Hand-over after the visit to the toy chain.

They want a palm-sized ducted quadcopter for children and first-time pilots who fly in living rooms. It is a cheap gift item, 200,000 a year, with no camera and no payload.

What they need:
- Ready to fly, it fits within 95 x 95 x 40 mm and weighs no more than 25 g, so that it suits the gift box and a bump does little harm.
- It hovers for 0.09 h on a charge, a little over five minutes, on 5.5 W.
- It runs on 3.7 V, because their USB chargers serve single lithium cells.
- It answers their 2.4 GHz handset at 30 m.
- It will hit walls, table legs and carpet. From the side, these must meet a guard and not the blade tips.
- A rotor caught in hair or carpet at open throttle must not overheat the motor or its wiring.
- Children change the battery without tools. Allow for a 20 N thumb push. The battery must stay in when the craft bumps a wall, and a parent must be able to cut the power by hand.
- Propellers are replaced by hand, and the motors must stay put when that happens.
- It stands level on a table and takes off from there.
- From above it is glossy orange over black, with no screws in sight. Bodywork that comes off must go back only one way round.

On our side: we mould small plastics and populate our own circuit boards. Our presses fill no wall thinner than 0.6 mm, tapering edges apart. The final assembly line works by hand and does not solder.

# The design

**What 25 grams and five minutes demand**

I work to 22 g all-up. Each rotor then lifts 22 / 4 = 5.5 g in hover, and needs well over that to climb. The battery must give 5.5 W x 0.09 h = 0.495 Wh, or 134 mAh at 3.7 V. The other loads are handling loads: a 20 N thumb on the battery, a pull on a propeller, and knocks from any side.

Heights below are from the table.

**1. Let the pack set the rotor square**

A 150 mAh pouch pack with its protection board measures 28.5 x 17.2 x 6.7 mm. It is the largest lump on board and must not block the air.

- Ducts that touch would give the smallest craft, with rotors 36.6 mm apart. The pack's corners would then lie 10.5 mm from the rotor axes, well inside a 15.25 mm propeller radius.
- With rotors 46 mm apart, those corners lie 16.8 mm out, just outside the duct's 16.55 mm outer wall. The craft is 2 x (23 + 18.3) = 82.6 mm square.

A pack on top of the board would force the child to remove the bodywork at every change. I hang it below, from 8.3 to 15 mm up, open to the tail.

**2. Make the guard the structure**

A central chassis with four separate ducts means five mouldings and four joints that crashes work loose. One moulding does it all: ducts, motor sleeves, feet, bridges and battery cradle.

It is polypropylene, which bends in a knock and is lighter than ABS. Each duct has a 0.75 mm wall, a straight throat and a flared lip. Three struts carry the motor, each 1.1 mm wide and 2.5 mm deep, so they are stiff vertically and narrow to the air.

**3. Four small brushed motors, no gears**

Brushless motors would last longer, but four three-phase drives need 24 power switches where brushed motors need four. For a cheap toy, brushed wins. I buy 6 x 15 mm coreless motors with 0.8 mm shafts.

For each rotor:

| | Torque | Speed |
|---|---|---|
| Hover, estimated | 0.28 mN m | 20,000 rpm |
| Motor rating | 0.30 mN m | 37,500 rpm |
| Full throttle, estimated | 0.50 mN m | 27,000 rpm |
| At the 1 A limit (1.2 x 1 / 1.75) | 0.69 mN m | |

Full throttle should lift 9 to 10 g. It exceeds the continuous rating, so it is for short bursts only, which the firmware must still be made to enforce. The motor's own bearings carry the rotor.

**4. Propellers that let go before the motors do**

Diagonal pairs turn the same way and neighbours turn opposite ways, so the torques cancel and yaw can be steered. That takes two mirror-image propellers, both in nylon 6: black for those that turn clockwise from above, orange for the others.

- The tips run about 0.6 mm from the throat.
- Three flats in the hub grip the plain shaft, 0.04 mm tight, and hold an estimated 13 N.
- Each motor is pressed between four crush ribs, 0.1 mm tight, which hold an estimated 45 N. A child's pull should therefore take the propeller and leave the motor.
- The blades are about 0.7 mm thick because of our 0.6 mm limit. Thinner ones would be lighter and cleaner in the air.

**5. A cradle that holds a soft pack**

Pouch cells swell, so a rigid box would jam. A sprung spine presses the pack up against ledges and leaves 0.7 mm for swelling. A 1.5 mm barb behind the pack holds it until a pull of some 7 to 12 N. At 7 N, a 4.8 g pack stays in up to 7 / (0.0048 x 9.81), about 150 g of deceleration.

The thumb push ends on a T-shaped front stop. Taken as a beam on a 9.6 mm span, with 20 N applied 2.2 mm from its lower end, it sees 34 N mm. With a stem 0.8 mm wide and 1.6 mm deep, the T's section modulus would be 1.08 mm³ and the stress 31 MPa, about where polypropylene yields. A thin stem of twice that modulus would be 2.5 mm deep and run under the front screw's hole. I make it 1.8 mm wide and 1.75 mm deep instead, which gives 2.25 mm³ and 34 / 2.25 = 15 MPa. Its ends are partly held, which helps, but I don't count on it. A soft pack may also press higher up: at mid-span that makes 20 x 9.6 / 4 = 48 N mm on 2.12 mm³, or 23 MPa, still below yield.

**6. Bodywork with one way home**

Screws would show, so the canopy clips on. It is ABS, for gloss, with a 0.9 mm wall. Two arms hook under the side bridges, and their tips are pressed inward to release them.

The right clip is 5 mm wide and the left 3.2 mm, each between its own guides. Turned round, the wide clip lands on the narrow guides and the canopy stands more than 6 mm high.

**7. Current, leads and a caught rotor**

- The board sits between the ducts on four posts. A key at its cut corner fixes which way it faces.
- Its firmware, still to be written, is to hold each motor to 1 A. Four motors and the electronics draw 4.1 A at most, against 0.15 Ah x 30C = 4.5 A from the cell.
- A common 2 A battery plug would be overloaded, so I use a polarised 9 A type with 2 mm pitch. Pulling it is the off switch.
- After 0.3 s of stall current, the firmware is also to stop all four motors. Even without the 1 A limit, only 1.75 A x 3.7 V x 0.3 s = 1.9 J would go into the caught one.
- Motor leads end in 1 A plugs, so the final line does not solder. They run through a hook and along a strut.
- The battery lead loops down through two holes in the board and is glued there, so a tug misses the solder.
- The aerial is a 31 mm wire, a quarter wave at 2.4 GHz.

**Making 200,000 a year**

- **Frame:** injection moulded in a two-plate mould without slides. Sleeve windows, hooks and ledges form where the halves shut on each other, so those faces slope.
- **Canopy:** injection moulded with a polished cavity. Two slides form the clip notches.
- **Propellers:** injection moulded in two-plate moulds, one for each hand.
- **Board:** 0.8 mm glass epoxy, four layers, populated in-house.
- **Bought:** motors, cell pack, plugs and sockets, 1.4 x 4 mm screws, leads, silicone.

**Assembly, and what comes off again**

1. In the board shop, thread the battery lead up through its two holes, solder it and the aerial to the board, then glue the lead.
2. Feed each motor's plug down its sleeve and out of a window, then press the motor onto its ledge.
3. Lay the board on its posts and drive four screws.
4. Dress the motor leads through their hooks and plug them in from below.
5. Clip on the canopy.
6. Press on the propellers, with the motors supported from below.
7. Slide in the cell, plug it in and test the hover.

The cell, canopy and propellers come off by hand. The board needs a screwdriver.

**Check against the brief**

- **Size:** met, 83 x 83 x 33 mm.
- **Mass:** met on estimate, 22 g. Motors and cell take 11.6 g of it.
- **Hover on 5.5 W:** to be tested. Shaft power is 4 x 0.28 mN m x 2,094 rad/s = 2.3 W, so the craft must reach 43% efficiency from cell to shafts. At 1.75 A for 1.2 mN m, the motors draw 4 x 0.28 x 1.75 / 1.2 = 1.63 A, which is 6.0 W if the current dies between pulses. The board must switch fast enough to keep it flowing; that has to be worked out first.
- **0.09 h:** to be tested. At 5.5 W it takes 0.495 / 0.555 = 89% of the cell's rated energy, a thin margin at such a fast discharge.
- **3.7 V:** met by the single lithium cell. Whether the chain's USB chargers take its 9 A plug is still to be asked; if not, the box needs an adapter.
- **30 m radio reach:** to be tested.
- **Side guard:** met at the blade tips, which stay below 21.5 mm inside ducts that reach from 15 to 22.5 mm. The ducts are open above, and the hubs stand 3.2 mm over the lips, so fingers can still reach in from the top, and from below between the struts. The box and leaflet warn users to keep fingers, hair and faces clear, and to pull the battery plug before touching a rotor. Grilles would add weight and block air, and the hover leaves only 11% of the cell's energy to pay for them. The hazard stays open: blade strikes at full throttle must be tested on a dummy finger, and the guard closed up if they injure. The chain must also tell us the youngest user's age.
- **Crashes:** to be tested.
- **Caught rotor:** missed. It depends on firmware that is specified but not written, and the pack's own protection guards only against a short. Left on, a caught motor would turn 1.75 A x 3.7 V = 6.5 W into heat. The board must gain a cut-off in hardware that takes the motors' supply away when a stall lasts, whatever the firmware does. Its circuit has to be worked out, with a trip at a mean current between the 0.8 A of full throttle and the 1 A at which the firmware's limit could hold a caught motor; its delay has to be tested, and it adds parts.
- **20 N push:** to be tested; the front stop is the weak spot, at an estimated 23 MPa.
- **Battery held in bumps, changed and disconnected by hand:** cutting the power by hand is met; whether a child can pull the pack out at 7 to 12 N, and whether it stays in during bumps, is to be tested.
- **Propellers by hand, motors staying put:** to be tested. The 13 N against 45 N holds for new parts of nominal size, but polypropylene relaxes and a 0.04 mm press varies with the moulding, so both pulls must be measured on aged parts at their limits of size. Either hand of propeller fits any shaft, so the hands differ in colour, and a spare must replace one of its own colour.
- **Level stand:** met; four feet leave 6.8 mm under the cradle.
- **Take-off:** to be tested; the estimate is at least 4 x 9 = 36 g of lift for 22 g.
- **Look and one-way bodywork:** met.
- **Our limits:** met; moulded walls are at least 0.6 mm, tapering edges apart, and soldering stays in the board shop.
- **Cheap product:** not costed.

The model that follows still lacks the cut-off. That holds up its release, because the cut-off protects a child.

design.py (build123d, millimetres) builds the pieces and their assembly, and ends with product, the parts list, where each made piece names the folder of its shop programs. Its other words: bodies: what moves as one, the first standing still; joins: how the copies of a body hold; joints: a tree, each at 0 in the pose drawn; cables: drawn only; order: each copy with the way it comes from, and how far; show: about six seconds of the product at work; in_place: wound, tied or threaded where it sits; yearly: how many are made in a year; spec: the ratings, loads, sizes and flows of such a product; drives: what moves each axis; balances: it walks, flies, swims or balances. Part 1 of 2:

FILE: design.py
"""Palm-sized ducted quadcopter. The nose points to -x, the left side to -y, and the feet stand on z = 0."""

import functools
import math

from build123d import *


# Rotor square
ROTOR = 23  # each axis lies this far from both middle planes
DRAFT = 0.6  # on ribs and in bores
SHUT_DRAFT = 3  # where the mould's halves shut on each other

# Ducts
DUCT_BOTTOM, DUCT_TOP = 15, 22.5
THROAT_R, THROAT_TOP, THROAT_DRAFT, DUCT_WALL = 15.8, 19.8, 1, 0.75
LIP_R, LIP_LAND = 18.3, 0.4
LIP_Z = DUCT_TOP - LIP_LAND
FLARE_INSIDE, FLARE_OUTSIDE, LIP_W = (16.6, 21.3), (17.3, 21), 0.6  # radius and height halfway up the flare
PAD_W, PAD = 3.2, [(16, 19.9), (16, 20.6), (16.5, 21.4), (17.2, 22.3), (17.7, 22.3)]  # ejector lands on the flare
HEEL_W, HEEL_H = 4.2, 0.3  # and under the ring, at each strut

# Struts: three in each duct, leaning with the swirl
STRUT_COUNT, STRUT_AIM = 3, 30  # the inboard one lies this far off the craft's length
STRUT_W, STRUT_TOP, STRUT_LEAN = 1.1, 17.5, 0.8
HOOK_R, HOOK_BOTTOM, HOOK_WALL = (5.9, 8.9), 13.2, 0.7  # holds the motor's leads under the inboard strut
HOOK_TROUGH, HOOK_WINDOW = 1.2, 1.2  # the trough lies beside the strut, where the core reaches it from above

# Motor: standard coreless 6 x 15 with a 0.8 shaft
MOTOR_D, MOTOR_L, MOTOR_FACE = 6, 15, 18.4
SHAFT_D, SHAFT_OUT, NOSE_D, NOSE_H, CAP_SUNK = 0.8, 4.5, 2.2, 0.5, 0.4
MOTOR_SEAT = MOTOR_FACE - MOTOR_L

# Motor sleeves, which are also the feet
SLEEVE_R, SLEEVE_TOP, LEAD_IN = 3.9, 18.2, 0.3
GRIP_R, GRIP_L, GRIP_ANGLE, SLEEVE_PRESS = 0.5, 5, 53, 0.1  # four crush ribs, so many degrees from the windows, hold the can with some 45 N
BORE_DRAFT = 0.8  # the bore stands clear of the can between the ribs
COLLAR_R = 4.2
FOOT_R, FOOT_H, FOOT_WALL, LEDGE_R = 1.9, 3, 0.8, 2.4  # the foot, and the ledge in it that sets the motor's height
WINDOW_W, WINDOW_TOP, FOOT_W = 3.7, 10.7, 3

# Bridges between the ducts
RIB = 0.8
TIE_WALL, END_TIE, SIDE_TIE = 0.9, (20.4, 17.2), (21.3, 17)  # distance from the middle, lower edge
DECK, WEB_BOTTOM = 19.2, 17.2  # top and bottom of the ribs under the board
POST_AT, POST_D, PILOT_D = 18, 3, 1.1  # 25.5 mm whoop board pattern, turned 45 degrees
KEY_AT, KEY_SIZE, KEY_BOTTOM = (-19.2, -3), 1.2, 20  # lets the board in one way only, and with the clips' guides reaches down so far
NECK_W, NECK_END = 1.6, 20.2  # joins the front and rear posts to their ties, and steps up behind the board's end

# Cell and its cradle
CELL_L, CELL_W, CELL_T, CELL_ROUND = 28.5, 17.2, 6.7, 1  # the whole pack: pouch 651726, its protection board and their sleeve
CELL_PLAY, CELL_SWELL, CELL_GRIP = 0.3, 0.7, 0.04  # at its sides and ends; room for a swollen pack; the spine's nip on a new one
CRADLE_X, LEG_W, FLARE_L, FLARE = 10.2, 4.2, 1.4, 0.8  # the legs' outer edges flare as a lead-in
STRAP_X, SPINE_W = (4.5, 7.7), 4  # where the floor straps meet the spine
TONGUE_X, TONGUE_W = -2, 6.6  # from here back to the barb the spine is thick and wide
FORK_Y = (2.4, 4.3)  # the barb's lead-in is forked, so that the core reaches it past the rear post
STOP_FIN, STOP_FIN_W = 1.75, 1.8  # depth and width of the fin that stiffens the front stop and ties it to the front post
SHELF_L, SHELF_W, SHELF_RAMP = 10, 1.7, (2, 1)  # ledges over the cell's edges, and the length and rise of their lead-ins
RAIL_X = 10.8  # from here, rails carry the ledges' level on to the ducts
CATCH_H, CATCH_LAND, CATCH_ANGLE, CATCH_END = 1.5, 0.4, 70, 19.2  # barb behind the cell: 3.5 N press it aside, a pull of 7 to 12 N draws the cell over it
CRADLE_Y, CRADLE_END = CELL_W / 2 + CELL_PLAY, CELL_L / 2 + CELL_PLAY
SHELF_Z, RAIL_Y = DUCT_BOTTOM, CRADLE_Y - SHELF_W
CELL_Z = SHELF_Z - CELL_T
FLOOR_Z = CELL_Z - CELL_SWELL  # top of the straps

# Flight board
BOARD_Z, BOARD_T, BOARD_GAP, BOARD_HOLE, BOARD_ROUND = 20.8, 0.8, 0.5, 1.6, 0.6
BOARD_SIZE = (40, 39)  # narrower across, so that the canopy's barbs pass between it and the ties
BOARD_TOP = BOARD_Z + BOARD_T
SUPPLY_PADS, AERIAL_PAD = (8, 2.1), (-13.6, 0)
RELIEF_X, RELIEF_D = 15.2, 1.4  # the battery lead loops over from its pads and down through two holes, as its strain relief
BEAD_W, BEAD_H = 2.4, 1.2  # glue round the lead under those holes
SCREW_D, SCREW_L, HEAD_D, HEAD_H = 1.4, 4, 2.7, 1.16

# Plugs
PICO_AT, PICO_MATED, PICO_GRIP = (3, 13.2), 5.7, 0.75
PICO = {"size": (3.2, 4.25, 4.2), "pitch": 1.25, "pin": 0.4, "pin_off": 0.45}  # Molex PicoBlade 53047 and 51021
BT2_AT, BT2_MATED, BT2_GRIP = (32, 0, 8.6), 11.5, 4.4  # it hangs in the open under the rear ducts, where fingers take both halves
BT2 = {"size": (3.2, 6.2, 7), "pitch": 2, "pin": 1, "pin_off": 0}  # BT2.0
PLUG_WALL, PLUG_FLOOR, PLUG_PLAY = 0.45, 1.2, 0.05
PIN_GRIP = 0.002
MOTOR_WIRE, SUPPLY_WIRE, AERIAL_WIRE, AERIAL_L = 0.5, 1.2, 0.5, 31
LEAD_Z, SLACK_Z = 16.1, 11  # the battery lead's loop into the socket, and its slack, which hangs over the plug and lets the socket come off

# A motor's current in A, at the board's limit and stalled without it, and its stall torque in N m
LIMIT_AMPS, STALL_AMPS, STALL_TORQUE = 1, 1.75, 0.0012

# Propellers
PROP_R, BLADES, TIP_ROUND = 15.25, 4, 1.1
HUB_Z, HUB_R, HUB_H, DOME_H, HUB_WALL = 18.9, 3.4, 6.8, 2.9, 0.75
HUB_BOSS_D, HUB_BOSS_UP, HUB_VENT = 2.2, 0.3, 0.5  # boss in the hollow hub
HUB_BORE, HUB_PRESS, HUB_LEAD = 0.86, 0.04, 0.9  # three flats in the bore hold the shaft with some 13 N, so that the motor stays in its sleeve
HUB_STOP = MOTOR_FACE + SHAFT_OUT - HUB_Z  # the bore's end stops on the shaft's tip, and keeps the hub off the can
BLADE_EDGE = 0.2  # land at both edges, where the mould parts
FOIL = [(0, 0, 0), (0, 0, 1), (0.3, 1.3, 1.1), (0.9, 1, 1.3), (1, 0, 0)]  # control points of the aerofoil: shares of chord, camber and thickness; full enough for the melt to fill it
# radius, leading edge (ahead, above the hub's foot), trailing edge, camber, thickness
BLADE_ROWS = [(2, (2, 3.6), (-0.7, 0.8), 0.3, 0.8), (5.5, (3.6, 4), (-1.6, 0.5), 0.5, 0.75), (9, (3.5, 3.2), (-1.9, 0.4), 0.5, 0.7),
              (12.5, (2.7, 2.4), (-2, 0.5), 0.4, 0.7), (16, (1.6, 1.9), (-1.9, 0.8), 0.3, 0.7)]

# Canopy: half contours (x, y, z) from the nose to the tail, lowest first
SHELL = 0.9  # wall
RIM_Z, CHIN_Z, CHIN_X = DUCT_TOP, 23.7, (-8.6, -7.9)
CHINE = [(-26.6, 0, 24.6), (-23.6, 4.3, 24.5), (-9.8, 9.2, 24), (3.9, 9.2, 24), (11, 6.2, 24), (18, 4.8, 23.8), (27.3, 3.4, 23.6)]
LEDGE = [(-17.7, 0, 29.2), (-16.2, 3.7, 29.2), (-8.9, 7.3, 29), (3.1, 7.3, 29.1), (9.8, 4.7, 27.8), (18.6, 4, 25.6), (27.2, 2.7, 24.5)]
SILL = [(-16.4, 0, 29.5), (-15.2, 3.1, 29.4), (-8.6, 6.5, 29.3), (3, 6.5, 29.4), (9.6, 3.9, 28), (18.6, 3.3, 25.8), (27.1, 2.1, 24.7)]
CROWN = [(-11.9, 0, 32.2), (-10.7, 2.3, 32.6), (-6.4, 4.5, 33.3), (1.5, 4.4, 32.6), (7.5, 1.9, 30.9), (17.5, 1.6, 28.4), (25.6, 1.3, 26.3)]
ROOF = [(-14, 30.9), (-10.7, 32.7), (-5.5, 33.4), (1.5, 32.8), (8, 30.9), (17.5, 28.4), (28, 25.7)]  # x and height of the cockpit's smooth top, on the middle plane
ROOF_R, ROOF_OVER = 45, 1.35  # its radius across; the facets run on past the crown by this factor, and the roof trims them
RIM_FLARE, CREASE_ROUND = 0.1, 0.5
WING_EDGE = [(-9, 8), (-7.2, 12.3), (-4.7, 18), (-4.3, 27.3)]  # root, start of the curve, its middle, tip
WING_TIP, WING_R, WING_END, WING_ROUND, WING_DRAFT = (4.6, 28.4), 18.4, 18, 0.4, 2
WING_ARCH = [(-11, 26.5), (-2, 26.8), (8, 26.1), (20, 23.7)]  # x and height of the top, on the middle plane
WING_FALL = 3.3  # degrees down toward the tips
PANEL, PANEL_H, PANEL_SLOPE = [(-12, 12.9), (0.5, 12.9), (0.9, 17.8), (9, 18.4)], 0.35, 55
GROOVE_Y, GROOVE_X, GROOVE_W, GROOVE_DEEP, GROOVE_SLOPE = (21.5, 24.2), -0.6, 1, 0.5, 30
# x, inner and outer y, height inside and outside
PRONG_ROWS = [(17, 3, 4.9, 26, 24.2), (22, 2.7, 6.1, 25.3, 24.2), (28.3, 2.1, 5.6, 24.8, 24.1), (31.8, 2.7, 3.4, 24.5, 24.4)]
SLOT_COUNT, SLOT_X, SLOT_PITCH, SLOT_Y, SLOT_L, SLOT_W, SLOT_DEEP = 4, 21.6, 1.8, 4.4, 2.1, 1, 0.4
PRONG_ROUND = 0.3
CREASE_W, CREASE_DEEP = 1, 0.25  # groove down the nose
BROW = [(-19.8, 4.3, 25.8), (-14.5, 5, 28.1), (-9.9, 7.3, 27.5), (-15, 6.7, 24.6)]  # foot of the relief on each cheek
BROW_FACE = [(-17.5, 5.6, 26.2), (-14.8, 6, 27.5), (-12.6, 6.9, 27.3), (-15, 6.9, 25.9)]
CLIP_X, CLIP_T, CLIP_BARB, CLIP_NOSE, CLIP_ROUND, CLIP_LEAD = 0.25, 0.9, 0.45, 1.4, 0.3, 0.8
CLIP_W = {1: 5, -1: 3.2}  # right and left: turned round, the wide clip stands on the narrow one's guides
CLIP_GAP, CLIP_PLAY = 0.05, 0.2  # to the tie's face; under the tie and between the guides
CLIP_FACE, CLIP_CATCH = SIDE_TIE[0] - CLIP_GAP, SIDE_TIE[1] - CLIP_PLAY
REST_W, REST_TOP = 2.4, 26.8  # rib under the nose

MIN_Z = (Align.CENTER, Align.CENTER, Align.MIN)
MAX_Z = (Align.CENTER, Align.CENTER, Align.MAX)
REAR_LEFT = Location((ROTOR, -ROTOR, 0), (0, 0, 180 - STRUT_AIM))  # a duct's own x runs along its inboard strut


def lean(height, angle=DRAFT):
    return height * math.tan(math.radians(angle))


def both_sides(half):
    """A closed ring of points from its half with y >= 0."""
    return [*half, *((x, -y, *z) for x, y, *z in half[::-1] if y)]


def duct_outside():
    """The duct's outer wall as (radius, height), from its bottom to the lip."""
    knee = (THROAT_R + DUCT_WALL + lean(THROAT_TOP - DUCT_BOTTOM, THROAT_DRAFT), THROAT_TOP - 0.2)
    return [(THROAT_R + DUCT_WALL, DUCT_BOTTOM), knee, FLARE_OUTSIDE, (LIP_R, LIP_Z), (LIP_R, DUCT_TOP)]


def duct_inside():
    """The bore as (radius, height), from its bottom to the lip."""
    return [(THROAT_R, DUCT_BOTTOM), (THROAT_R + lean(THROAT_TOP - DUCT_BOTTOM, THROAT_DRAFT), THROAT_TOP), FLARE_INSIDE, (LIP_R - LIP_W, DUCT_TOP)]


def wall_line(points):
    """A straight throat and an arc that flares out from it."""
    Line(*points[:2])
    ThreePointArc(*points[1:4])


def strut_section():
    """Across a strut: (sideways, height), its lower edge first."""
    low, high = STRUT_LEAN / 2, -STRUT_LEAN / 2
    return [(low - STRUT_W / 2, DUCT_BOTTOM), (low + STRUT_W / 2, DUCT_BOTTOM), (high + STRUT_W / 2, STRUT_TOP), (high - STRUT_W / 2, STRUT_TOP)]


def sleeve_bore():
    """The room for the motor and its leads, less the ribs that grip the can: straight in the closed head, drafted down the legs, which give."""
    low, crest, land = MOTOR_D / 2 + 0.02, (MOTOR_D - SLEEVE_PRESS) / 2, SLEEVE_TOP - GRIP_L
    high = low + lean(SLEEVE_TOP - MOTOR_SEAT, BORE_DRAFT)
    with BuildPart() as bore:
        with BuildSketch(Plane.XZ):
            Polygon((0, FOOT_WALL), (FOOT_R - 0.5, FOOT_WALL), (LEDGE_R - 0.1, FOOT_H - 0.6), (LEDGE_R, MOTOR_SEAT), (low, MOTOR_SEAT), (high, SLEEVE_TOP), (0, SLEEVE_TOP), align=None)
        revolve(axis=Axis.Z)
        for start in (GRIP_ANGLE, -GRIP_ANGLE):
            with Locations((0, 0, land)), PolarLocations(crest + GRIP_R, 2, start):
                Cylinder(GRIP_R, GRIP_L, align=MIN_Z, mode=Mode.SUBTRACT)
                Cone(GRIP_R + lean(land - MOTOR_SEAT), GRIP_R, land - MOTOR_SEAT, align=MAX_Z, mode=Mode.SUBTRACT)
        with Locations((0, 0, SLEEVE_TOP)):  # lead-in
            Cone(crest - 0.1, high + LEAD_IN, 3 * LEAD_IN, align=MAX_Z)
    return bore.part


def sleeve_windows():
    """Two wedges that rise from below and leave the sleeve standing on two legs."""
    with BuildPart() as windows:
        for z in (0, WINDOW_TOP):
            inner, width = FOOT_W / 2 + lean(z, SHUT_DRAFT), WINDOW_W + 2 * lean(WINDOW_TOP - z, SHUT_DRAFT - 0.8)
            with BuildSketch(Plane.XY.offset(z)):
                with Locations((inner, 0)):
                    Rectangle(COLLAR_R - inner, width, align=(Align.MIN, Align.CENTER))
        loft(ruled=True)
        mirror(about=Plane.YZ)
    return windows.part


@functools.cache
def duct():
    """One duct about its own axis, with struts, lead hook and motor sleeve, for a rotor that turns anticlockwise."""
    outside, inside = duct_outside(), duct_inside()
    with BuildPart() as pads:
        with BuildSketch(Plane.XZ):
            Polygon(*PAD, align=None)
        span = math.degrees(PAD_W / LIP_R)
        revolve(axis=Axis.Z, revolution_arc=span)
    with BuildPart() as heel:
        with BuildSketch(Plane.XZ):
            with Locations((THROAT_R, DUCT_BOTTOM)):
                Rectangle(DUCT_WALL, HEEL_H, align=(Align.MIN, Align.MAX))
        heel_span = math.degrees(HEEL_W / THROAT_R)
        revolve(axis=Axis.Z, revolution_arc=heel_span)
    with BuildPart() as strut:
        with BuildSketch(Plane.YZ):
            Polygon(*strut_section(), align=None)
        extrude(amount=THROAT_R + DUCT_WALL / 2)
    with BuildPart() as part:
        with BuildSketch(Plane.XZ):  # ring
            with BuildLine():
                wall_line(outside)
                wall_line(inside)
                Polyline(outside[3], outside[4], inside[3])
                Line(inside[0], outside[0])
            make_face()
        revolve(axis=Axis.Z)
        with BuildSketch(Plane.XZ):  # sleeve with its collar and foot
            Polygon((0, 0), (FOOT_R, 0), (SLEEVE_R - lean(DUCT_BOTTOM - FOOT_H), FOOT_H), (SLEEVE_R, DUCT_BOTTOM), (COLLAR_R, DUCT_BOTTOM),
                    (COLLAR_R - lean(SLEEVE_TOP - DUCT_BOTTOM, 2 * DRAFT), SLEEVE_TOP), (0, SLEEVE_TOP), align=None)
        revolve(axis=Axis.Z)
        with PolarLocations(0, STRUT_COUNT):
            add(strut.part)
        with PolarLocations(0, STRUT_COUNT, -span / 2):
            add(pads.part)
        with PolarLocations(0, STRUT_COUNT, -heel_span / 2):
            add(heel.part)
        edge, floor = strut_section()[1][0], HOOK_BOTTOM + HOOK_WALL
        with BuildSketch(Plane.YZ.offset(HOOK_R[0])):  # hook for the motor's leads
            lip = edge + HOOK_TROUGH
            Polygon((edge - HOOK_WALL, HOOK_BOTTOM), (lip + HOOK_WALL, HOOK_BOTTOM), (lip + HOOK_WALL, DUCT_BOTTOM), (lip, DUCT_BOTTOM),
                    (lip, floor), (edge, floor), (edge, DUCT_BOTTOM), (edge - HOOK_WALL, DUCT_BOTTOM), align=None)
        extrude(amount=HOOK_R[1] - HOOK_R[0])
        with Locations((sum(HOOK_R) / 2, edge - HOOK_WALL / 2, DUCT_BOTTOM)):
            Box(HOOK_WINDOW, HOOK_WALL, DUCT_BOTTOM - HOOK_BOTTOM, align=MAX_Z, mode=Mode.SUBTRACT)
        add([sleeve_bore(), sleeve_windows()], mode=Mode.SUBTRACT)
    return part.part


def duct_room():
    """What the bridges must keep clear of: all inside the duct's outer wall."""
    outside = duct_outside()
    with BuildPart() as room:
        with BuildSketch(Plane.XZ):
            with BuildLine():
                wall_line(outside)
                Polyline(outside[3], outside[4], (0, DUCT_TOP), (0, 0), (outside[0][0], 0), outside[0])
            make_face()
        revolve(axis=Axis.Z)
    return room.part


def tie_section(at, bottom):
    """Across a tie between two lips, with a lead-in on its inner edge: (distance from the middle, height)."""
    slim = lean(LIP_Z - bottom)
    return [(at + slim, bottom), (at + TIE_WALL - slim, bottom), (at + TIE_WALL, LIP_Z), (at + TIE_WALL, DUCT_TOP), (at + LEAD_IN, DUCT_TOP), (at, LIP_Z)]


def rib_section(at):
    """Across a rib under the board: (place, height)."""
    top = RIB / 2 + lean(LIP_Z - WEB_BOTTOM)
    return [(at - RIB / 2, WEB_BOTTOM), (at + RIB / 2, WEB_BOTTOM), (at + top, LIP_Z), (at - top, LIP_Z)]


def under_lip():
    """What a duct's lip overhangs; a rib that enters here rises to the flare."""
    with BuildPart() as part:
        Cone(LIP_R + lean(LIP_Z, SHUT_DRAFT), LIP_R, LIP_Z, align=MIN_Z)
    return part.part


def cradle_wall(z):
    """The inside of the cradle's wall at that height: the x where it starts to flare, and its distance from the middle."""
    out = lean(z - FLOOR_Z, SHUT_DRAFT)
    return CRADLE_X - FLARE_L + (out + lean(z - FLOOR_Z, 2 * DRAFT)) * FLARE_L / FLARE, CRADLE_Y + out


def front_stop():
    """The T-shaped upright that the cell is pushed against, from the spine up to the front post."""
    with BuildPart() as stop:
        for z, back in ((FLOOR_Z - RIB, 0), (FLOOR_Z, 0), (DECK, lean(DECK - FLOOR_Z, SHUT_DRAFT))):
            face, grow = -CRADLE_END - back, lean(z - FLOOR_Z + RIB)
            edge = -CRADLE_END - RIB - STOP_FIN if back == 0 else POST_D / 4 - POST_AT
            flange, fin = SPINE_W / 2 + grow, STOP_FIN_W / 2 + grow
            with BuildSketch(Plane.XY.offset(z)):
                Polygon(*both_sides([(face, flange), (face - RIB, flange), (face - RIB, fin), (edge, fin)]), align=None)
        loft(ruled=True)
    return stop.part


def side_wall():
    """The rear left half of a wall of the cradle, on its flared leg, with its ledge and its floor strap."""
    bottom, leg, (ramp, rise) = FLOOR_Z - RIB, CRADLE_X - LEG_W, SHELF_RAMP
    with BuildPart() as wall:
        for z in (bottom, FLOOR_Z, DECK):
            (knee, inside), grow = cradle_wall(max(z, FLOOR_Z)), lean(max(z - FLOOR_Z, 0), 2 * DRAFT)
            end, outside = CRADLE_X + grow, inside + RIB
            mouth = inside + (end - knee) * FLARE / FLARE_L
            with BuildSketch(Plane.XY.offset(z)):
                Polygon((0, -inside), (0, -outside), (knee - RIB / 4 - 2 * grow, -outside), (end, -mouth - RIB - 2 * grow), (end, -mouth), (knee, -inside), align=None)
        loft(ruled=True)
        with BuildSketch(Plane.XZ):  # window beside the leg
            Polygon((0, bottom), (leg, bottom), (leg - lean(SHELF_Z - bottom), SHELF_Z), (0, SHELF_Z), align=None)
        extrude(amount=CELL_W, mode=Mode.SUBTRACT)
        with BuildSketch(Plane.XZ.offset(RAIL_Y)):  # ledge
            tip, top = SHELF_L / 2, SHELF_Z + rise + RIB / 2
            Polygon((0, SHELF_Z), (tip - ramp, SHELF_Z), (tip, SHELF_Z + rise), (tip, top), (0, top), align=None)
        extrude(amount=SHELF_W + RIB)
        with BuildSketch(Plane.XY.offset(bottom)):  # strap: a spring between the leg and the spine
            knee = cradle_wall(FLOOR_Z)[0]
            Polygon((STRAP_X[0], 0), (leg, -CRADLE_Y), (knee, -CRADLE_Y), (STRAP_X[1], 0), align=None)
        extrude(amount=RIB)
    return wall.part


def rail():
    """Over the cell's rear left corner, flush with the duct's underside."""
    ramp, rise = SHELF_RAMP
    with BuildPart() as part:
        with BuildSketch(Plane.YZ.offset(RAIL_X)):
            low, high = (RAIL_Y + lean(z - SHELF_Z, SHUT_DRAFT) for z in (SHELF_Z, LIP_Z))
            Polygon((-low, SHELF_Z), (-high, LIP_Z), (-high - RIB, LIP_Z), (-low - RIB, SHELF_Z), align=None)
        extrude(amount=POST_AT - RAIL_X)
        chamfer(edges().filter_by(Axis.Y).group_by(Axis.Z)[0].sort_by(Axis.X)[0], rise)
    return part.part


def spine():
    """Under the cell. It stands proud of the straps, which press it and the cell up against the ledges, and ends in the sprung barb."""
    bottom, top, crest = FLOOR_Z - RIB, CELL_Z + CELL_GRIP, (CRADLE_END + lean(CATCH_H, 90 - CATCH_ANGLE), CELL_Z + CATCH_H)
    start, (gap, wide) = TONGUE_X - SHELF_RAMP[0], FORK_Y
    with BuildPart() as part:
        with BuildSketch(Plane.XZ):
            Polygon((start, bottom), (CATCH_END, bottom), (CATCH_END, FLOOR_Z), (crest[0] + CATCH_LAND, crest[1]), crest, (CRADLE_END, top), (TONGUE_X, top), (start, FLOOR_Z), align=None)
        extrude(amount=CELL_W / 2, both=True)
        with BuildPart(mode=Mode.INTERSECT):
            with BuildSketch(Plane.XY.offset(FLOOR_Z)) as plan:
                Polygon(*both_sides([(CATCH_END, wide), (CRADLE_END - wide / 2, wide), (CRADLE_X, TONGUE_W / 2), (start, TONGUE_W / 2)]), align=None)
                with Locations((POST_AT + gap / 2, 0)):
                    SlotCenterToCenter(gap, 2 * gap, mode=Mode.SUBTRACT)
            extrude(plan.sketch, amount=2 * CATCH_H, taper=1)
            extrude(plan.sketch, amount=-RIB)
        with Locations((0, 0, bottom)):  # tie to the front stop
            Box(CRADLE_END, SPINE_W, RIB, align=(Align.MAX, Align.CENTER, Align.MIN))
    return part.part


def clip_guides():
    """Two pairs of posts on the side ties; their tops slope toward the clip between them."""
    with BuildPart() as guides:
        for side, width in CLIP_W.items():
            inner, slim = (width + 1.5 * CLIP_PLAY) / 2, lean(LIP_Z - KEY_BOTTOM, 1)
            with BuildSketch(Plane((CLIP_X, side * (SIDE_TIE[0] - RIB / 4), 0), x_dir=(1, 0, 0), z_dir=(0, -1, 0))):
                Polygon((inner + slim, KEY_BOTTOM), (inner + RIB - slim, KEY_BOTTOM), (inner + RIB, LIP_Z), (inner + RIB, DUCT_TOP), (inner + RIB - LEAD_IN, DUCT_TOP), (inner, LIP_Z), align=None)
                mirror(about=Plane.YZ)
            extrude(amount=0.75 * RIB, both=True)
    return guides.part


@functools.cache
def make_frame():
    with BuildPart() as over_deck:  # the board's room
        with Locations((0, 0, DECK)):
            Box(2 * ROTOR, 2 * ROTOR, DUCT_TOP - DECK, align=MIN_Z)
        add(REAR_LEFT * under_lip(), mode=Mode.SUBTRACT)
    with BuildPart() as quarter:  # one duct and its share of what joins them
        with BuildSketch(Plane.YZ):  # web through the side post
            Polygon(*rib_section(-POST_AT), align=None)
        extrude(amount=ROTOR / 3)
        with BuildSketch(Plane.XZ.offset(cradle_wall(DECK)[1] + RIB / 8)):  # gusset from the cradle to the duct
            Polygon(*rib_section(CRADLE_X - RIB / 8), align=None)
        extrude(amount=ROTOR / 4)
        add(rail())
        add(over_deck.part, mode=Mode.SUBTRACT)
        with BuildSketch(Plane.YZ):  # ties between the lips
            Polygon(*((-y, z) for y, z in tie_section(*SIDE_TIE)), align=None)
        extrude(amount=ROTOR / 3)
        with BuildSketch(Plane.XZ):
            Polygon(*tie_section(*END_TIE), align=None)
        extrude(amount=ROTOR / 3)
        with BuildSketch(Plane.XZ):  # neck from the end post to its tie
            post, tie = POST_AT + PILOT_D, END_TIE[0] + TIE_WALL / 2
            Polygon((post, WEB_BOTTOM), (tie, WEB_BOTTOM), (tie, LIP_Z), (NECK_END + lean(LIP_Z - DECK, SHUT_DRAFT), LIP_Z), (NECK_END, DECK), (post, DECK), align=None)
        extrude(amount=NECK_W / 2)
        add(side_wall())
        add(REAR_LEFT * duct_room(), mode=Mode.SUBTRACT)
        add(REAR_LEFT * duct())
    with BuildPart() as frame:
        add(quarter.part)
        mirror(about=Plane.XZ)
        mirror(about=Plane.YZ)
        add([spine(), front_stop(), clip_guides()])
        with Locations((0, 0, DECK)), PolarLocations(POST_AT, 4):  # posts for the board
            Cone(POST_D / 2 - lean(DECK - WEB_BOTTOM, 1), POST_D / 2, DECK - WEB_BOTTOM, align=MAX_Z)
            Cone(POST_D / 2, POST_D / 2 - lean(BOARD_Z - DECK, 1), BOARD_Z - DECK, align=MIN_Z)
        with Locations((0, 0, BOARD_Z)), PolarLocations(POST_AT, 4):
            CounterSinkHole(PILOT_D / 2, PILOT_D / 2 + 0.2, BOARD_Z - WEB_BOTTOM, 60)
        with BuildSketch(Plane.XY.offset(LIP_Z)):  # key for the board's cut corner
            with Locations(KEY_AT):
                Rectangle(KEY_SIZE + TIE_WALL / 2, KEY_SIZE, align=Align.MAX)
        extrude(amount=KEY_BOTTOM - LIP_Z, taper=1)
    return frame.part


def blade_section(radius, lead, trail, camber, thick):
    """A cambered aerofoil: round at the nose, and thinning to the trailing edge."""
    (ya, za), (yb, zb) = lead, trail
    swell = thick * math.hypot(1, (za - zb) / (ya - yb)) - BLADE_EDGE
    upper, lower = ([(ya + (yb - ya) * s, za + (zb - za) * s + camber * c + side * (BLADE_EDGE + swell * t) / 2) for s, c, t in FOIL] for side in (1, -1))
    with BuildSketch(Plane.YZ.offset(radius)) as section:
        with BuildLine():
            Bezier(*upper)
            Bezier(*lower)
            Line(lower[0], upper[0])
            Line(lower[-1], upper[-1])
        make_face()
    return section.sketch


def hub_room():
    """The hollow between the hub's skirt and its boss."""
    r, wall_top = HUB_R - HUB_WALL, HUB_H - DOME_H
    with BuildPart() as room:
        with BuildSketch(Plane.XZ):
            with BuildLine():
                boss_top = (HUB_BOSS_D / 2 + lean(HUB_H), HUB_H - HUB_WALL - 0.3)
                Polyline(boss_top, (HUB_BOSS_D / 2, HUB_BOSS_UP), (0, HUB_BOSS_UP), (0, 0), (r, 0), (r - lean(wall_top), wall_top))
                RadiusArc((r - lean(wall_top), wall_top), boss_top, -r)
            make_face()
        revolve(axis=Axis.Z)
    return room.part


@functools.cache
def make_propeller_ccw():
    with BuildPart() as blade:
        loft([blade_section(*row) for row in BLADE_ROWS])
        with BuildSketch():  # the tip follows the duct, and its corners are rounded
            (r0, (lead0, _), (trail0, _), *_), (r1, (lead1, _), (trail1, _), *_) = BLADE_ROWS[-2:]
            over = 0.15
            Polygon((0, -5), (r0 - 2, -5), (r0, trail0 - over), (r1, trail1 - over), (r1, lead1 + over), (r0, lead0 + 2 * over), (r0 - 2, 5), (0, 5), align=None)
            Circle(PROP_R, mode=Mode.INTERSECT)
            fillet([v for v in vertices() if abs(math.hypot(v.X, v.Y) - PROP_R) < 0.01 and abs(v.Y) > 1], TIP_ROUND)
        extrude(amount=HUB_H, mode=Mode.INTERSECT)
    with BuildPart() as propeller:
        with BuildSketch(Plane.XZ):
            with BuildLine():
                wall_top = HUB_H - DOME_H
                r = HUB_R - lean(wall_top)
                Polyline((0, HUB_H), (0, 0), (HUB_R, 0), (r, wall_top))
                EllipticalCenterArc((0, wall_top), r, DOME_H, start_angle=0, arc_size=90)
            make_face()
        revolve(axis=Axis.Z)
        with PolarLocations(0, BLADES):
            add(blade.part)
        add(hub_room(), mode=Mode.SUBTRACT)
        grip = (SHAFT_D - HUB_PRESS) / 2
        with BuildSketch():
            Circle(HUB_BORE / 2)
            RegularPolygon(grip, 3, major_radius=False, mode=Mode.INTERSECT)
        extrude(amount=HUB_STOP, mode=Mode.SUBTRACT)
        with Locations((0, 0, HUB_BOSS_UP)):  # lead-in
            Cone(SHAFT_D / 2 + 0.2, grip - 0.02, HUB_LEAD, align=MIN_Z, mode=Mode.SUBTRACT)
        Hole(HUB_VENT / 2)
    return propeller.part


def make_propeller_cw():
    with BuildPart() as propeller:
        add(mirror(make_propeller_ccw(), about=Plane.XZ, mode=Mode.PRIVATE))
    return propeller.part


def facets(rings):
    """The corners of each facet between rings of points, and of the strips that close the highest ring."""
    n = len(rings[0])
    out = [[(k, i), (k, (i + 1) % n), (k + 1, (i + 1) % n), (k + 1, i)] for k in range(len(rings) - 1) for i in range(n)]
    top = len(rings) - 1
    return out + [[(top, j) for j in (i, i + 1, n - i - 1, n - i) if j < n] for i in range(n // 2)]


def faceted(rings):
    """A solid with ruled facets between rings of points; the lowest ring is flat."""
    faces = [Face(Wire.make_polygon(rings[0]))]
    for corners in facets(rings):
        p = [rings[k][i] for k, i in corners]
        faces.append(Face(Wire.make_polygon(p)) if len(p) == 3 else Face.make_surface_from_curves(Edge.make_line(p[0], p[1]), Edge.make_line(p[3], p[2])))
    return Solid(Shell(faces)).fix()


def inset(rings, wall):
    """The rings, moved in until each point lies a wall behind all the facets that meet at it."""
    normals = {}
    for corners in facets(rings):
        p = [Vector(rings[k][i]) for k, i in corners]
        for j, corner in enumerate(corners):
            normals.setdefault(corner, []).append((p[(j + 1) % len(p)] - p[j]).cross(p[j - 1] - p[j]).normalized())

    def moved(k, i):
        shift = Vector()
        for normal in normals[k, i] * 40:
            shift += normal * 0.3 * max(wall - shift.dot(normal), 0)
        return tuple(Vector(rings[k][i]) + shift)

    return [both_sides([(x, y if i else 0, z) for i in range(len(CHINE)) for x, y, z in [moved(k, i)]]) for k in range(len(rings))]


def with_rim(rings, z):
    """The rings on a skirt that flares a little down to z."""
    return [[(x + math.copysign(RIM_FLARE, x), y + math.copysign(RIM_FLARE, y) * bool(y), z) for x, y, _ in rings[0]], *rings]


def fuselage_rings():
    """Chine, ledge and sill, and the crown carried on above the roof."""
    over = [tuple(Vector(low) + (Vector(high) - Vector(low)) * ROOF_OVER) for low, high in zip(SILL, CROWN)]
    return [both_sides(half) for half in (CHINE, LEDGE, SILL, over)]


def roof_sky(down=0):
    """All that lies above the cockpit's top, or above a surface so far under it."""
    half = LEDGE[2][1]
    with BuildPart() as sky:
        for y in (-half, 0, half):
            with BuildSketch(Plane.XZ.offset(y)):
                with BuildLine():
                    arch = [(x, z - down - y * y / (2 * ROOF_R)) for x, z in ROOF]
                    Spline(*arch)
                    Polyline(arch[-1], (arch[-1][0], 2 * RIM_Z), (arch[0][0], 2 * RIM_Z), arch[0])
                make_face()
        loft()
    return sky.part


def fuselage():
    """Nose, cockpit and spine, with their outward creases rounded."""
    chine, ledge, sill, crown = rings = fuselage_rings()
    creases = [*zip(ledge, ledge[1:] + ledge[:1]), *zip(sill, crown), *zip(chine, ledge)]
    with BuildPart() as part:
        add(faceted(with_rim(rings, RIM_Z)))
        add(roof_sky(), mode=Mode.SUBTRACT)
        roof = faces().sort_by_distance((ROOF[3][0], 0, ROOF[3][1]))[0]
        fillet([*roof.edges(), *(part.edges().sort_by_distance((Vector(a) + Vector(b)) / 2)[0] for a, b in creases if a[1] * b[1] >= 0)], CREASE_ROUND)
    return part.part


def fuselage_room():
    with BuildPart() as room:
        add(faceted(with_rim(inset(with_rim(fuselage_rings(), RIM_Z), SHELL)[1:], RIM_Z - SHELL)))
        add(roof_sky(SHELL), mode=Mode.SUBTRACT)
    return room.part


def wing_top(y):
    """The height of the wing's crest so far out."""
    return WING_ARCH[1][1] - lean(y, WING_FALL)


def wing_sky(down=0):
    """All that lies above the right wing's top, or above a surface so far under it."""
    with BuildPart() as sky:
        for y in (-1, WING_TIP[1] + 1):
            with BuildSketch(Plane.XZ.offset(-y)):
                with BuildLine():
                    arch = [(x, z - down - lean(y, WING_FALL)) for x, z in WING_ARCH]
                    Spline(*arch)
                    Polyline(arch[-1], (arch[-1][0], 2 * RIM_Z), (arch[0][0], 2 * RIM_Z), arch[0])
                make_face()
        loft(ruled=True)
    return sky.part


def wing_plan():
    """The right wing from above: its rear edge follows the duct."""
    root, bend, middle, tip = WING_EDGE
    end = (WING_END, ROTOR - math.sqrt(WING_R ** 2 - (ROTOR - WING_END) ** 2))
    with BuildSketch() as plan:
        with BuildLine():
            Polyline(end, (WING_END, -2), (root[0], -2), root, bend)
            ThreePointArc(bend, middle, tip)
            Polyline(tip, WING_TIP, (ROTOR - WING_R, ROTOR))
            RadiusArc((ROTOR - WING_R, ROTOR), end, -WING_R)
        make_face()
    return plan.sketch


def wing_body(wall=0, raised=0):
    """The right wing's plain shape, its top raised by so much; with a wall, the room inside it."""
    with BuildPart() as part:
        with BuildSketch(Plane.XY.offset(RIM_Z - wall)):
            add(wing_plan())
            if wall:
                offset(amount=-wall + lean(wall, WING_DRAFT), kind=Kind.INTERSECTION)
        extrude(amount=5 + wall)
        draft(faces().filter_by(Plane.XY, reverse=True), Plane.XY.offset(RIM_Z - wall), WING_DRAFT)
        add(wing_sky(wall - raised), mode=Mode.SUBTRACT)
        split(bisect_by=Plane.XZ, keep=Keep.BOTTOM)
        if not wall:
            fillet([edge for edge in edges() if edge.center().Z > RIM_Z + 1 and edge.center().Y > 1], WING_ROUND)
    return part.part


def wing():
    """The right wing, with a raised panel at its root that slopes down to it."""
    with BuildPart() as part:
        add(wing_body(raised=PANEL_H))
        with BuildSketch(Plane.XY.offset(wing_top(PANEL[2][1]) + 2 * PANEL_H)) as step:
            Polygon(*PANEL, (PANEL[-1][0], 2 * ROTOR), (PANEL[0][0], 2 * ROTOR), align=None)
            offset(amount=lean(PANEL_H, PANEL_SLOPE), kind=Kind.INTERSECTION)
        extrude(step.sketch, amount=-8 * PANEL_H, taper=PANEL_SLOPE, mode=Mode.SUBTRACT)
        extrude(step.sketch, amount=8 * PANEL_H, mode=Mode.SUBTRACT)
        add(wing_body())
    return part.part


def clip_section():
    """Across the right clip: (y, z). Its barb catches under the tie, and its tip is pressed in to let go."""
    face, catch = CLIP_FACE, CLIP_CATCH
    root, tip = wing_top(face) - SHELL, catch - CLIP_NOSE
    return [(face - CLIP_T - lean(root - tip), root), (face - CLIP_T, tip), (face - 0.2, tip), (face + CLIP_BARB, catch - 0.25), (face + CLIP_BARB, catch),
            (face, catch), (face, RIM_Z), (face + CLIP_BARB, RIM_Z), (face + CLIP_BARB + lean(root - RIM_Z), root)]


def clip(width):
    """A clip on the right side; the corners of its tip are cut, and lead it in between its guides."""
    tip, half = CLIP_CATCH - CLIP_NOSE, width / 2
    with BuildPart() as part:
        with BuildSketch(Plane.YZ.offset(CLIP_X)):
            Polygon(*clip_section(), align=None)
            fillet(vertices().sort_by_distance((CLIP_FACE, RIM_Z, 0))[0], CLIP_ROUND)
        extrude(amount=half, both=True)
        draft(faces().filter_by(Plane.YZ), Plane.XY.offset(RIM_Z), -DRAFT)
        with BuildSketch(Plane.XZ.shift_origin((CLIP_X, 0, 0))):
            Polygon((half - CLIP_LEAD, tip), (half, tip), (half, tip + 1.25 * CLIP_LEAD), align=None)
            mirror(about=Plane.YZ)
        extrude(amount=-ROTOR, mode=Mode.SUBTRACT)
    return part.part


def canopy_room():
    """The hollow under the canopy; the wall stays whole under the wings' grooves."""
    with BuildPart() as room:
        add(wing_body(SHELL))
        with BuildPart(mode=Mode.SUBTRACT):
            add(wing_sky(SHELL + GROOVE_DEEP))
            split(bisect_by=Plane.XZ.offset(GROOVE_W - GROOVE_Y[0] + 0.8), keep=Keep.BOTTOM)
        mirror(about=Plane.XZ)
        add(fuselage_room())
    return room.part


@functools.cache
def make_canopy():
    with BuildPart() as prong:
        for x, inner, outer, high, low in PRONG_ROWS:
            with BuildSketch(Plane.YZ.offset(x)):
                Polygon((inner - RIM_FLARE, RIM_Z), (outer + RIM_FLARE, RIM_Z), (outer, low), (inner, high), align=None)
                fillet([corner for corner in vertices() if corner.Y > RIM_Z + 1], PRONG_ROUND)
        loft(ruled=True)
    with BuildPart() as slots:  # blind, across the prong
        for k in range(SLOT_COUNT):
            top = min(prong.part.find_intersection_points(Axis((SLOT_X + k * SLOT_PITCH, SLOT_Y, 2 * RIM_Z), (0, 0, -1))), key=lambda hit: -hit[0].Z)
            with BuildSketch(Plane(top[0] - top[1] * SLOT_DEEP, x_dir=(top[1].Z, 0, -top[1].X), z_dir=top[1])):
                SlotOverall(SLOT_L, SLOT_W, rotation=90)
            extrude(amount=4 * SLOT_DEEP, dir=(0, 0, 1))
        mirror(about=Plane.XZ)
    with BuildPart() as grooves:
        for y in GROOVE_Y:
            for rise in (-GROOVE_DEEP, 2 * GROOVE_DEEP):
                grow = lean(rise, GROOVE_SLOPE)
                with BuildSketch(Plane.XY.offset(wing_top(y) - GROOVE_DEEP + rise)):
                    with Locations((GROOVE_X - grow, y)):
                        RectangleRounded(2 * WING_TIP[0], GROOVE_W + 2 * grow, GROOVE_W / 3 + grow / 2, align=(Align.MIN, Align.CENTER))
            loft(ruled=True)
        add(wing_sky(GROOVE_DEEP), mode=Mode.INTERSECT)
    with BuildPart() as clips:
        for side, width in CLIP_W.items():
            add(clip(width).mirror(Plane.XZ) if side < 0 else clip(width))
    with BuildPart() as canopy:
        add(wing())
        add(grooves.part, mode=Mode.SUBTRACT)
        add(prong.part)
        ConvexPolyhedron([*BROW, *BROW_FACE], align=None)
        mirror(about=Plane.XZ)
        add(fuselage())
        add(slots.part, mode=Mode.SUBTRACT)
        (x0, _, z0), (x1, _, z1) = CHINE[0], LEDGE[0]
        slope = Vector(x1 - x0, 0, z1 - z0)
        with BuildSketch(Plane(Vector(x0, 0, z0) - slope * 0.1, x_dir=(0, 1, 0), z_dir=slope)):  # groove down the nose
            Polygon((0, -CREASE_DEEP), (CREASE_W, CREASE_DEEP), (-CREASE_W, CREASE_DEEP), align=None)
        extrude(amount=1.2 * slope.length, mode=Mode.SUBTRACT)
        add(canopy_room(), mode=Mode.SUBTRACT)
        with BuildSketch(Plane.XZ):  # the nose stands clear of the ducts
            Polygon((CHIN_X[1], RIM_Z), (CHIN_X[0], CHIN_Z), (-2 * ROTOR, CHIN_Z), (-2 * ROTOR, RIM_Z), align=None)
        extrude(amount=ROTOR, both=True, mode=Mode.SUBTRACT)
        add(clips.part)
        with BuildSketch(Plane.XY.offset(RIM_Z)):  # rib that rests on the front tie
            with Locations((-END_TIE[0] - TIE_WALL / 2, 0)):
                Rectangle(SHELL, REST_W)
        extrude(amount=REST_TOP - RIM_Z, taper=-DRAFT)
    return canopy.part


def make_board():
    with BuildPart() as board:
        with BuildSketch():
            Rectangle(*BOARD_SIZE)
            with GridLocations(2 * ROTOR, 2 * ROTOR, 2, 2):
                Circle(LIP_R + BOARD_GAP, mode=Mode.SUBTRACT)
            with Locations((KEY_AT[0] + 0.2, KEY_AT[1] + 0.2)):  # cut corner
                Rectangle(3 * KEY_SIZE, 6 * KEY_SIZE, rotation=45, align=(Align.MAX, Align.CENTER), mode=Mode.SUBTRACT)
            with PolarLocations(POST_AT, 4):
                Circle(BOARD_HOLE / 2, mode=Mode.SUBTRACT)
            with Locations((RELIEF_X, 0)), GridLocations(0, 2 * SUPPLY_PADS[1], 1, 2):  # for the battery lead
                Circle(RELIEF_D / 2, mode=Mode.SUBTRACT)
            with PolarLocations(POST_AT, 2, 90):  # the side holes open to the edge
                Rectangle(POST_D, BOARD_HOLE, align=(Align.MIN, Align.CENTER), mode=Mode.SUBTRACT)
        extrude(amount=BOARD_T)
        fillet([e for e in board.edges().filter_by(Axis.Z) if Vector(e.center().X, e.center().Y).length > POST_AT + BOARD_HOLE / 2 + 0.1], BOARD_ROUND)
    return board.part


def make_lead_glue():
    with BuildPart() as bead:
        with BuildSketch():
            SlotCenterToCenter(2 * SUPPLY_PADS[1], BEAD_W, rotation=90)
        extrude(amount=-BEAD_H)
        fillet(bead.edges().group_by(Axis.Z)[0], BEAD_H / 2)
        with GridLocations(0, 2 * SUPPLY_PADS[1], 1, 2):
            Hole(SUPPLY_WIRE / 2 + 0.02)
    return bead.part


def make_screw():
    with BuildPart() as screw:
        with BuildSketch(Plane.XZ):
            Polygon((0, -SCREW_L), (0.15, -SCREW_L), (SCREW_D / 2, 0.8 * SCREW_D - SCREW_L), (SCREW_D / 2, 0), (HEAD_D / 2, 0), (HEAD_D / 2, HEAD_H), (0, HEAD_H), align=None)
        revolve(axis=Axis.Z)
        fillet(screw.edges().group_by(Axis.Z)[-1], HEAD_H / 2)
        with BuildSketch(Plane.XY.offset(HEAD_H)):  # cross recess
            with PolarLocations(0, 2, angular_range=180):
                Rectangle(SCREW_D, SCREW_D / 4)
        extrude(amount=-HEAD_H / 2, mode=Mode.SUBTRACT)
    return screw.part


def make_motor_can():
    with BuildPart() as can:
        Cylinder(MOTOR_D / 2, MOTOR_L, align=MAX_Z)
        fillet(can.edges().group_by(Axis.Z)[-1], 0.4)
        Cylinder(NOSE_D / 2, NOSE_H, align=MIN_Z)  # front bearing
        with Locations((0, 0, -MOTOR_L)):  # the brush cap lies inside the rolled rim
            Cylinder(MOTOR_D / 2 - 0.5, CAP_SUNK, align=MIN_Z, mode=Mode.SUBTRACT)
        with Locations((0, 0, NOSE_H)):
            Hole(SHAFT_D / 2 + 0.03, MOTOR_L - 1.5)
    return can.part


def make_motor_shaft():
    with BuildPart() as shaft:
        with Locations((0, 0, SHAFT_OUT)):
            Cylinder(SHAFT_D / 2, SHAFT_OUT + MOTOR_L - 3, align=MAX_Z)
        chamfer(shaft.edges().group_by(Axis.Z)[-1], 0.1)
    return shaft.part


def make_battery():
    with BuildPart() as cell:
        Box(CELL_L, CELL_W, CELL_T, align=MIN_Z)
        fillet(cell.edges().filter_by(Axis.X), CELL_ROUND)
        fillet(cell.faces().sort_by(Axis.X)[0].edges(), CELL_ROUND / 2)  # the fold of the pouch
    return cell.part


def socket(size, pitch, pin, pin_off):
    """A shrouded two-pin header on z = 0, open toward +z, with a keyway in the wall beside its pins."""
    thick, wide, high = size
    with BuildPart() as part:
        with Locations((-pin_off, 0, 0)):
            Box(*size, align=MIN_Z)
        with Locations((-pin_off, 0, PLUG_FLOOR)):
            Box(thick - 2 * PLUG_WALL, wide - 2 * PLUG_WALL, high, align=MIN_Z, mode=Mode.SUBTRACT)
            Box(thick, pitch, high, align=(Align.MIN, Align.CENTER, Align.MIN), mode=Mode.SUBTRACT)
        with Locations((0, 0, PLUG_FLOOR)), GridLocations(0, pitch, 1, 2):
            Cylinder(pin / 2, 0.7 * (high - PLUG_FLOOR), align=MIN_Z)
    return part.part


def plug(mated, grip, size, pitch, pin, pin_off):
    """The housing that fits that header, about the same origin; its contacts grip the pins."""
    thick, wide, high = size
    with BuildPart() as part:
        with Locations((-pin_off, 0, PLUG_FLOOR)):
            Box(thick - 2 * (PLUG_WALL + PLUG_PLAY), wide - 2 * (PLUG_WALL + PLUG_PLAY), mated - PLUG_FLOOR, align=MIN_Z)
            chamfer(part.edges().group_by(Axis.Z)[0], LEAD_IN)
            Box(thick / 2, pitch - 2 * PLUG_PLAY, mated - PLUG_FLOOR, align=(Align.MIN, Align.CENTER, Align.MIN))  # key
        with Locations((-pin_off, 0, mated)):
            Box(thick, wide, grip, align=MAX_Z)
        with Locations((0, 0, PLUG_FLOOR)), GridLocations(0, pitch, 1, 2):
            Cylinder((pin - PIN_GRIP) / 2, high - PLUG_FLOOR, align=MIN_Z, mode=Mode.SUBTRACT)
    return part.part


def make_motor_socket():
    return socket(**PICO)


def make_motor_plug():
    return plug(PICO_MATED, PICO_GRIP, **PICO)


def make_battery_socket():
    return socket(**BT2)


def make_battery_plug():
    return plug(BT2_MATED, BT2_GRIP, **BT2)


# The rotors: side along x and y, hand seen from above, copy number within that hand, angle of the first blade
ROTORS = {"front left": (-1, -1, "CW", 1, 86), "front right": (-1, 1, "CCW", 1, 36), "rear right": (1, 1, "CW", 2, 5), "rear left": (1, -1, "CCW", 2, 25)}
LEAD_COLOURS = {"CW": ("red", "blue"), "CCW": ("white", "black")}  # plus, minus


def on_rotors(hand, z, turned=False):
    return [Location((sx * ROTOR, sy * ROTOR, z), (0, 0, angle * turned)) for sx, sy, own, _, angle in ROTORS.values() if own == hand]


def motor_lead(sx, sy, pole):
    """From the brush cap out of the sleeve's window, up beside it, through the hook and under the duct to the plug."""
    side, bend = (pole - 0.5) * (MOTOR_WIRE + 0.05), 3.6 * MOTOR_WIRE
    climb, trough, level = SLEEVE_R + 0.35, strut_section()[1][0] + HOOK_TROUGH / 2, HOOK_BOTTOM + HOOK_WALL + 0.6 * MOTOR_WIRE
    up, down, along = (0, 0, 1), (0, 0, -1), (1, 0, 0)
    way = [((climb - 2 * bend, side, MOTOR_SEAT + CAP_SUNK), down), ((climb - 2 * bend, side, MOTOR_SEAT - 0.3), down), ((climb - bend, side, MOTOR_SEAT - 0.3 - bend), along),
           ((climb, side, MOTOR_SEAT - 0.3), up), ((climb, side, WINDOW_TOP / 2), up), ((HOOK_R[0] - bend, trough + side, level - bend), up),
           ((HOOK_R[0], trough + side, level), along), ((HOOK_R[1], trough + side, level), along)]
    way = [((REAR_LEFT * Location(p)).position, (Rotation(REAR_LEFT.orientation) * Location(d)).position) for p, d in way]
    mouth = Vector(PICO_AT[0], -PICO_AT[1] - (pole - 0.5) * PICO["pitch"], BOARD_Z - PICO_MATED)
    heading = way[-1][1]
    way += [(mouth - heading * bend - Vector(0, 0, bend + 0.4), heading), (mouth - Vector(0, 0, 0.4), Vector(up)), (mouth, Vector(up))]
    return [["frame", [sx * p.X, -sy * p.Y, p.Z], [sx * d.X, -sy * d.Y, d.Z]] for p, d in way]


def board_lead(side):
    """Up from the board's pad, over and down through the relief hole, then 37 mm of free pigtail: slack under the rear tie, back between the ducts and round into the socket."""
    (x, y), (end, _, z), pole = SUPPLY_PADS, BT2_AT, BT2["pitch"] / 2
    loop, bend, turn = (RELIEF_X - x) / 2, 3.2 * SUPPLY_WIRE, (LEAD_Z - z) / 2
    up, down, back = [0, 0, 1], [0, 0, -1], [1, 0, 0]
    way = [(x, y, BOARD_TOP, up), (x + loop, y, BOARD_TOP + loop, back), (RELIEF_X, y, BOARD_TOP, down), (RELIEF_X, y, SLACK_Z + bend, down),
           (RELIEF_X + bend, y, SLACK_Z, back), (end - 2.5 * bend, y, SLACK_Z, back), (end, pole, LEAD_Z, back), (end + turn, pole, z + turn, down), (end, pole, z, [-1, 0, 0])]
    return [["frame", [x, side * y, z], heading] for x, y, z, heading in way]


def battery_lead(side):
    """From the cell's end down over the barb to its plug."""
    y = side * BT2["pitch"] / 2
    return [["frame", [CELL_L / 2, y, CELL_Z + CELL_T / 2], [1, 0, 0]], ["frame", [BT2_AT[0] - BT2_MATED, y, BT2_AT[2]], [1, 0, 0]]]


def aerial():
    """A quarter wave of wire, up from the board and back under the cockpit."""
    (x, y), rise, bend = AERIAL_PAD, 2.5, 3
    run = AERIAL_L - rise - bend * math.pi / 2
    return [["frame", [x, y, BOARD_TOP], [0, 0, 1]], ["frame", [x, y, BOARD_TOP + rise], [0, 0, 1]],
            ["frame", [x + bend, y, BOARD_TOP + rise + bend], [1, 0, 0]], ["frame", [x + bend + run, y, BOARD_TOP + rise + bend], [1, 0, 0]]]

if __name__ == "__main__":
    cw, ccw, can, shaft = make_propeller_cw(), make_propeller_ccw(), make_motor_can(), make_motor_shaft()
    screw, motor_socket, motor_plug = make_screw(), make_motor_socket(), make_motor_plug()
    under_board = [Location((sx * PICO_AT[0], sy * PICO_AT[1], BOARD_Z), (180, 0, 90 - 90 * sy)) for sx, sy, *_ in ROTORS.values()]
    at_tail = Location(BT2_AT, (0, -90, 0))
    assembly = Compound(children=[
        Location() * make_frame(),  # Frame-1
        Location() * make_canopy(),  # Canopy-1
        *[place * cw for place in on_rotors("CW", HUB_Z, True)],  # Propeller CW
        *[place * ccw for place in on_rotors("CCW", HUB_Z, True)],  # Propeller CCW
        Location((0, 0, BOARD_Z)) * make_board(),  # Flight board-1
        Location((RELIEF_X, 0, BOARD_Z)) * make_lead_glue(),  # Lead glue-1
        *[place * can for place in on_rotors("CW", MOTOR_FACE)],  # Motor CW can
        *[place * can for place in on_rotors("CCW", MOTOR_FACE)],  # Motor CCW can
        *[place * shaft for place in on_rotors("CW", MOTOR_FACE)],  # Motor CW shaft
        *[place * shaft for place in on_rotors("CCW", MOTOR_FACE)],  # Motor CCW shaft
        *[Location((0, 0, BOARD_TOP)) * place * screw for place in PolarLocations(POST_AT, 4)],  # Board screw
        *[place * motor_socket for place in under_board],  # Motor socket
        *[place * motor_plug for place in under_board],  # Motor plug
        Location((0, 0, CELL_Z)) * make_battery(),  # Battery-1
        at_tail * make_battery_socket(),  # Battery socket-1
        at_tail * make_battery_plug(),  # Battery plug-1
    ])

ORANGE = "#f47a1a plastic"
MOTORS = {hand: f"coreless motor 6 x 15, shaft 0.8, 3.7 V, 0.8 A, 50000 rpm, {hand}, {plus} and {minus} leads" for hand, (plus, minus) in LEAD_COLOURS.items()}
FOUR = range(1, 5)


def copies(piece):
    """That piece's copy on each rotor; {} stands for the hand."""
    return [f"{piece.format(hand)}-{n}" for _, _, hand, n, _ in ROTORS.values()]


CANS, SHAFTS, PROPELLERS = copies("Motor {} can"), copies("Motor {} shaft"), copies("Propeller {}")

product = {
    "name": "Mini ducted quadcopter drone, toy",
    "yearly": 200000,
    "pieces": {
        "Frame": {"folder": "frame", "material": "PP", "finish": "black plastic"},
        "Canopy": {"folder": "canopy", "material": "ABS", "finish": ORANGE},
        "Propeller CW": {"folder": "propeller_cw", "material": "PA6", "finish": "black plastic"},  # the colour tells the hands apart
        "Propeller CCW": {"folder": "propeller_ccw", "material": "PA6", "finish": ORANGE},
        "Flight board": {"folder": "flight_board", "material": "FR4", "finish": "black"},
        **{f"Motor {hand} can": {"bought": name, "material": "steel, nickel plated", "finish": "nickel", "grams": 1.6} for hand, name in MOTORS.items()},
        **{f"Motor {hand} shaft": {"bought": name, "material": "stainless steel", "finish": "steel", "grams": 0.09} for hand, name in MOTORS.items()},
        "Lead glue": {"bought": "neutral-cure silicone adhesive for electronics, one bead", "material": "silicone", "finish": "black rubber", "grams": 0.02},
        "Board screw": {"bought": "TAPPING 1.4x4"},
        "Motor socket": {"bought": "Molex PicoBlade 53047-0210 header, 2 pins, 1.25 mm, 1 A", "material": "nylon, tinned brass", "finish": "white plastic", "grams": 0.05},
        # Every motor's plus, red or white, is crimped into cavity 1, on both hands alike
        "Motor plug": {"bought": "Molex PicoBlade 51021-0200 plug, 2 pins, 1.25 mm, 1 A", "material": "nylon, tinned bronze", "finish": "white plastic", "grams": 0.04},
        "Battery": {"bought": "lithium polymer pouch cell 651726, 3.7 V, 0.15 Ah, 30C, with protection board, in shrink sleeve, 28.5 x 17.2 x 6.7 over all", "material": "foil pouch, lithium polymer", "finish": "black plastic", "grams": 4.8},
        "Battery socket": {"bought": "BT2.0 socket on leads, 2 pins, 2.0 mm, 9 A", "material": "nylon, gilt brass", "finish": "white plastic", "grams": 0.2},
        "Battery plug": {"bought": "BT2.0 plug, 2 pins, 2.0 mm, 9 A", "material": "nylon, gilt brass", "finish": "white plastic", "grams": 0.2},
    },
    "bodies": {"frame": ["Frame-1"], **{f"{name} rotor": [shaft, propeller] for name, shaft, propeller in zip(ROTORS, SHAFTS, PROPELLERS)}},
    "joins": [
        *[[can, "Frame-1", "press"] for can in CANS],
        *[[propeller, shaft, "press"] for propeller, shaft in zip(PROPELLERS, SHAFTS)],
        *[[f"Motor socket-{n}", "Flight board-1", "solder"] for n in FOUR],
        ["Lead glue-1", "Flight board-1", "glue"],
        ["Canopy-1", "Frame-1", "snap"],
        ["Battery-1", "Frame-1", "snap"],
        # The plugs hold by their sprung contacts and come out by hand
        *[[f"Motor plug-{n}", f"Motor socket-{n}", "press"] for n in FOUR],
        ["Battery plug-1", "Battery socket-1", "press"],
    ],
    "joints": [{"name": name, "type": "hinge", "on": "frame", "moves": f"{name} rotor", "at": [sx * ROTOR, sy * ROTOR, MOTOR_FACE], "axis": [0, 0, 1 if hand == "CCW" else -1]}
               for name, (sx, sy, hand, *_) in ROTORS.items()],
    # Direct drive. The motor runs 50,000 rpm free, 37,500 rpm at its rated 0.3 mN m, and stalls at 1.2 mN m.
    # A propeller lifts its 5.5 g with 0.28 mN m at about 20,000 rpm; full throttle gives it 0.5 mN m, about 27,000 rpm and 9 to 10 g.
    # The board's current limit holds the peak to 0.69 mN m.
    "drives": [{"joint": name, "by": [can, shaft], "rated": 0.0003, "peak": STALL_TORQUE * LIMIT_AMPS / STALL_AMPS, "speed": 37500 * 6} for name, can, shaft in zip(ROTORS, CANS, SHAFTS)],
    "balances": True,
    # Cell rail: 3.7 V from the 150 mAh 30C pouch cell (4.5 A at most), 1.5 A in hover, 3.2 A at full throttle and 4.1 A with all four motors at their limit,
    #   over the BT2.0 plug (9 A) and two 0.25 mm2 leads to J1. The cell's protection board is the fuse against a short.
    #   The plug is the switch: pulling it cuts all drives. Pull-downs keep the motors off until the controller runs.
    # Logic rail: 3.0 V, 40 mA, from regulator U4 (250 mA), for controller U1, gyro and accelerometer U2 (I2C) and radio U3 (SPI, wire aerial on J6).
    # Motors, 0.8 A each at full throttle: front left Q1 and J2, front right Q2 and J3, rear right Q3 and J4, rear left Q4 and J5. Each has a PWM low-side switch (5.7 A),
    #   a flyback diode and a suppressor, and two 0.5 mm leads that run along its inboard strut to a PicoBlade plug (1 A), plus on pin 1. No brakes and no encoders.
    # Current limit: U1 reads a 50 mOhm shunt (R31 to R34) under each switch in every pulse, and shortens the pulses to hold each motor to 1 A.
    #   A blocked rotor makes no back-EMF, so its pulses stay near the stall's 1.75 A (85 mV) at any throttle: after 0.3 s of that, 2 J or 3 K in the can,
    #   U1 stops all four until the throttle has been closed.
    # Lights: two blue at the nose and two red at the tail, 4 to 5 mA each from the cell rail, switched by Q5. R1 and R2 give the cell's voltage to the controller.
    "cables": [
        *[{"d": MOTOR_WIRE, "finish": f"{colour} plastic", "through": motor_lead(sx, sy, pole)} for sx, sy, hand, *_ in ROTORS.values() for pole, colour in enumerate(LEAD_COLOURS[hand][::-1])],
        *[{"d": SUPPLY_WIRE, "finish": f"{colour} plastic", "through": lead(side)} for lead in (board_lead, battery_lead) for side, colour in ((1, "red"), (-1, "black"))],
        {"d": AERIAL_WIRE, "finish": "white plastic", "through": aerial()},
    ],
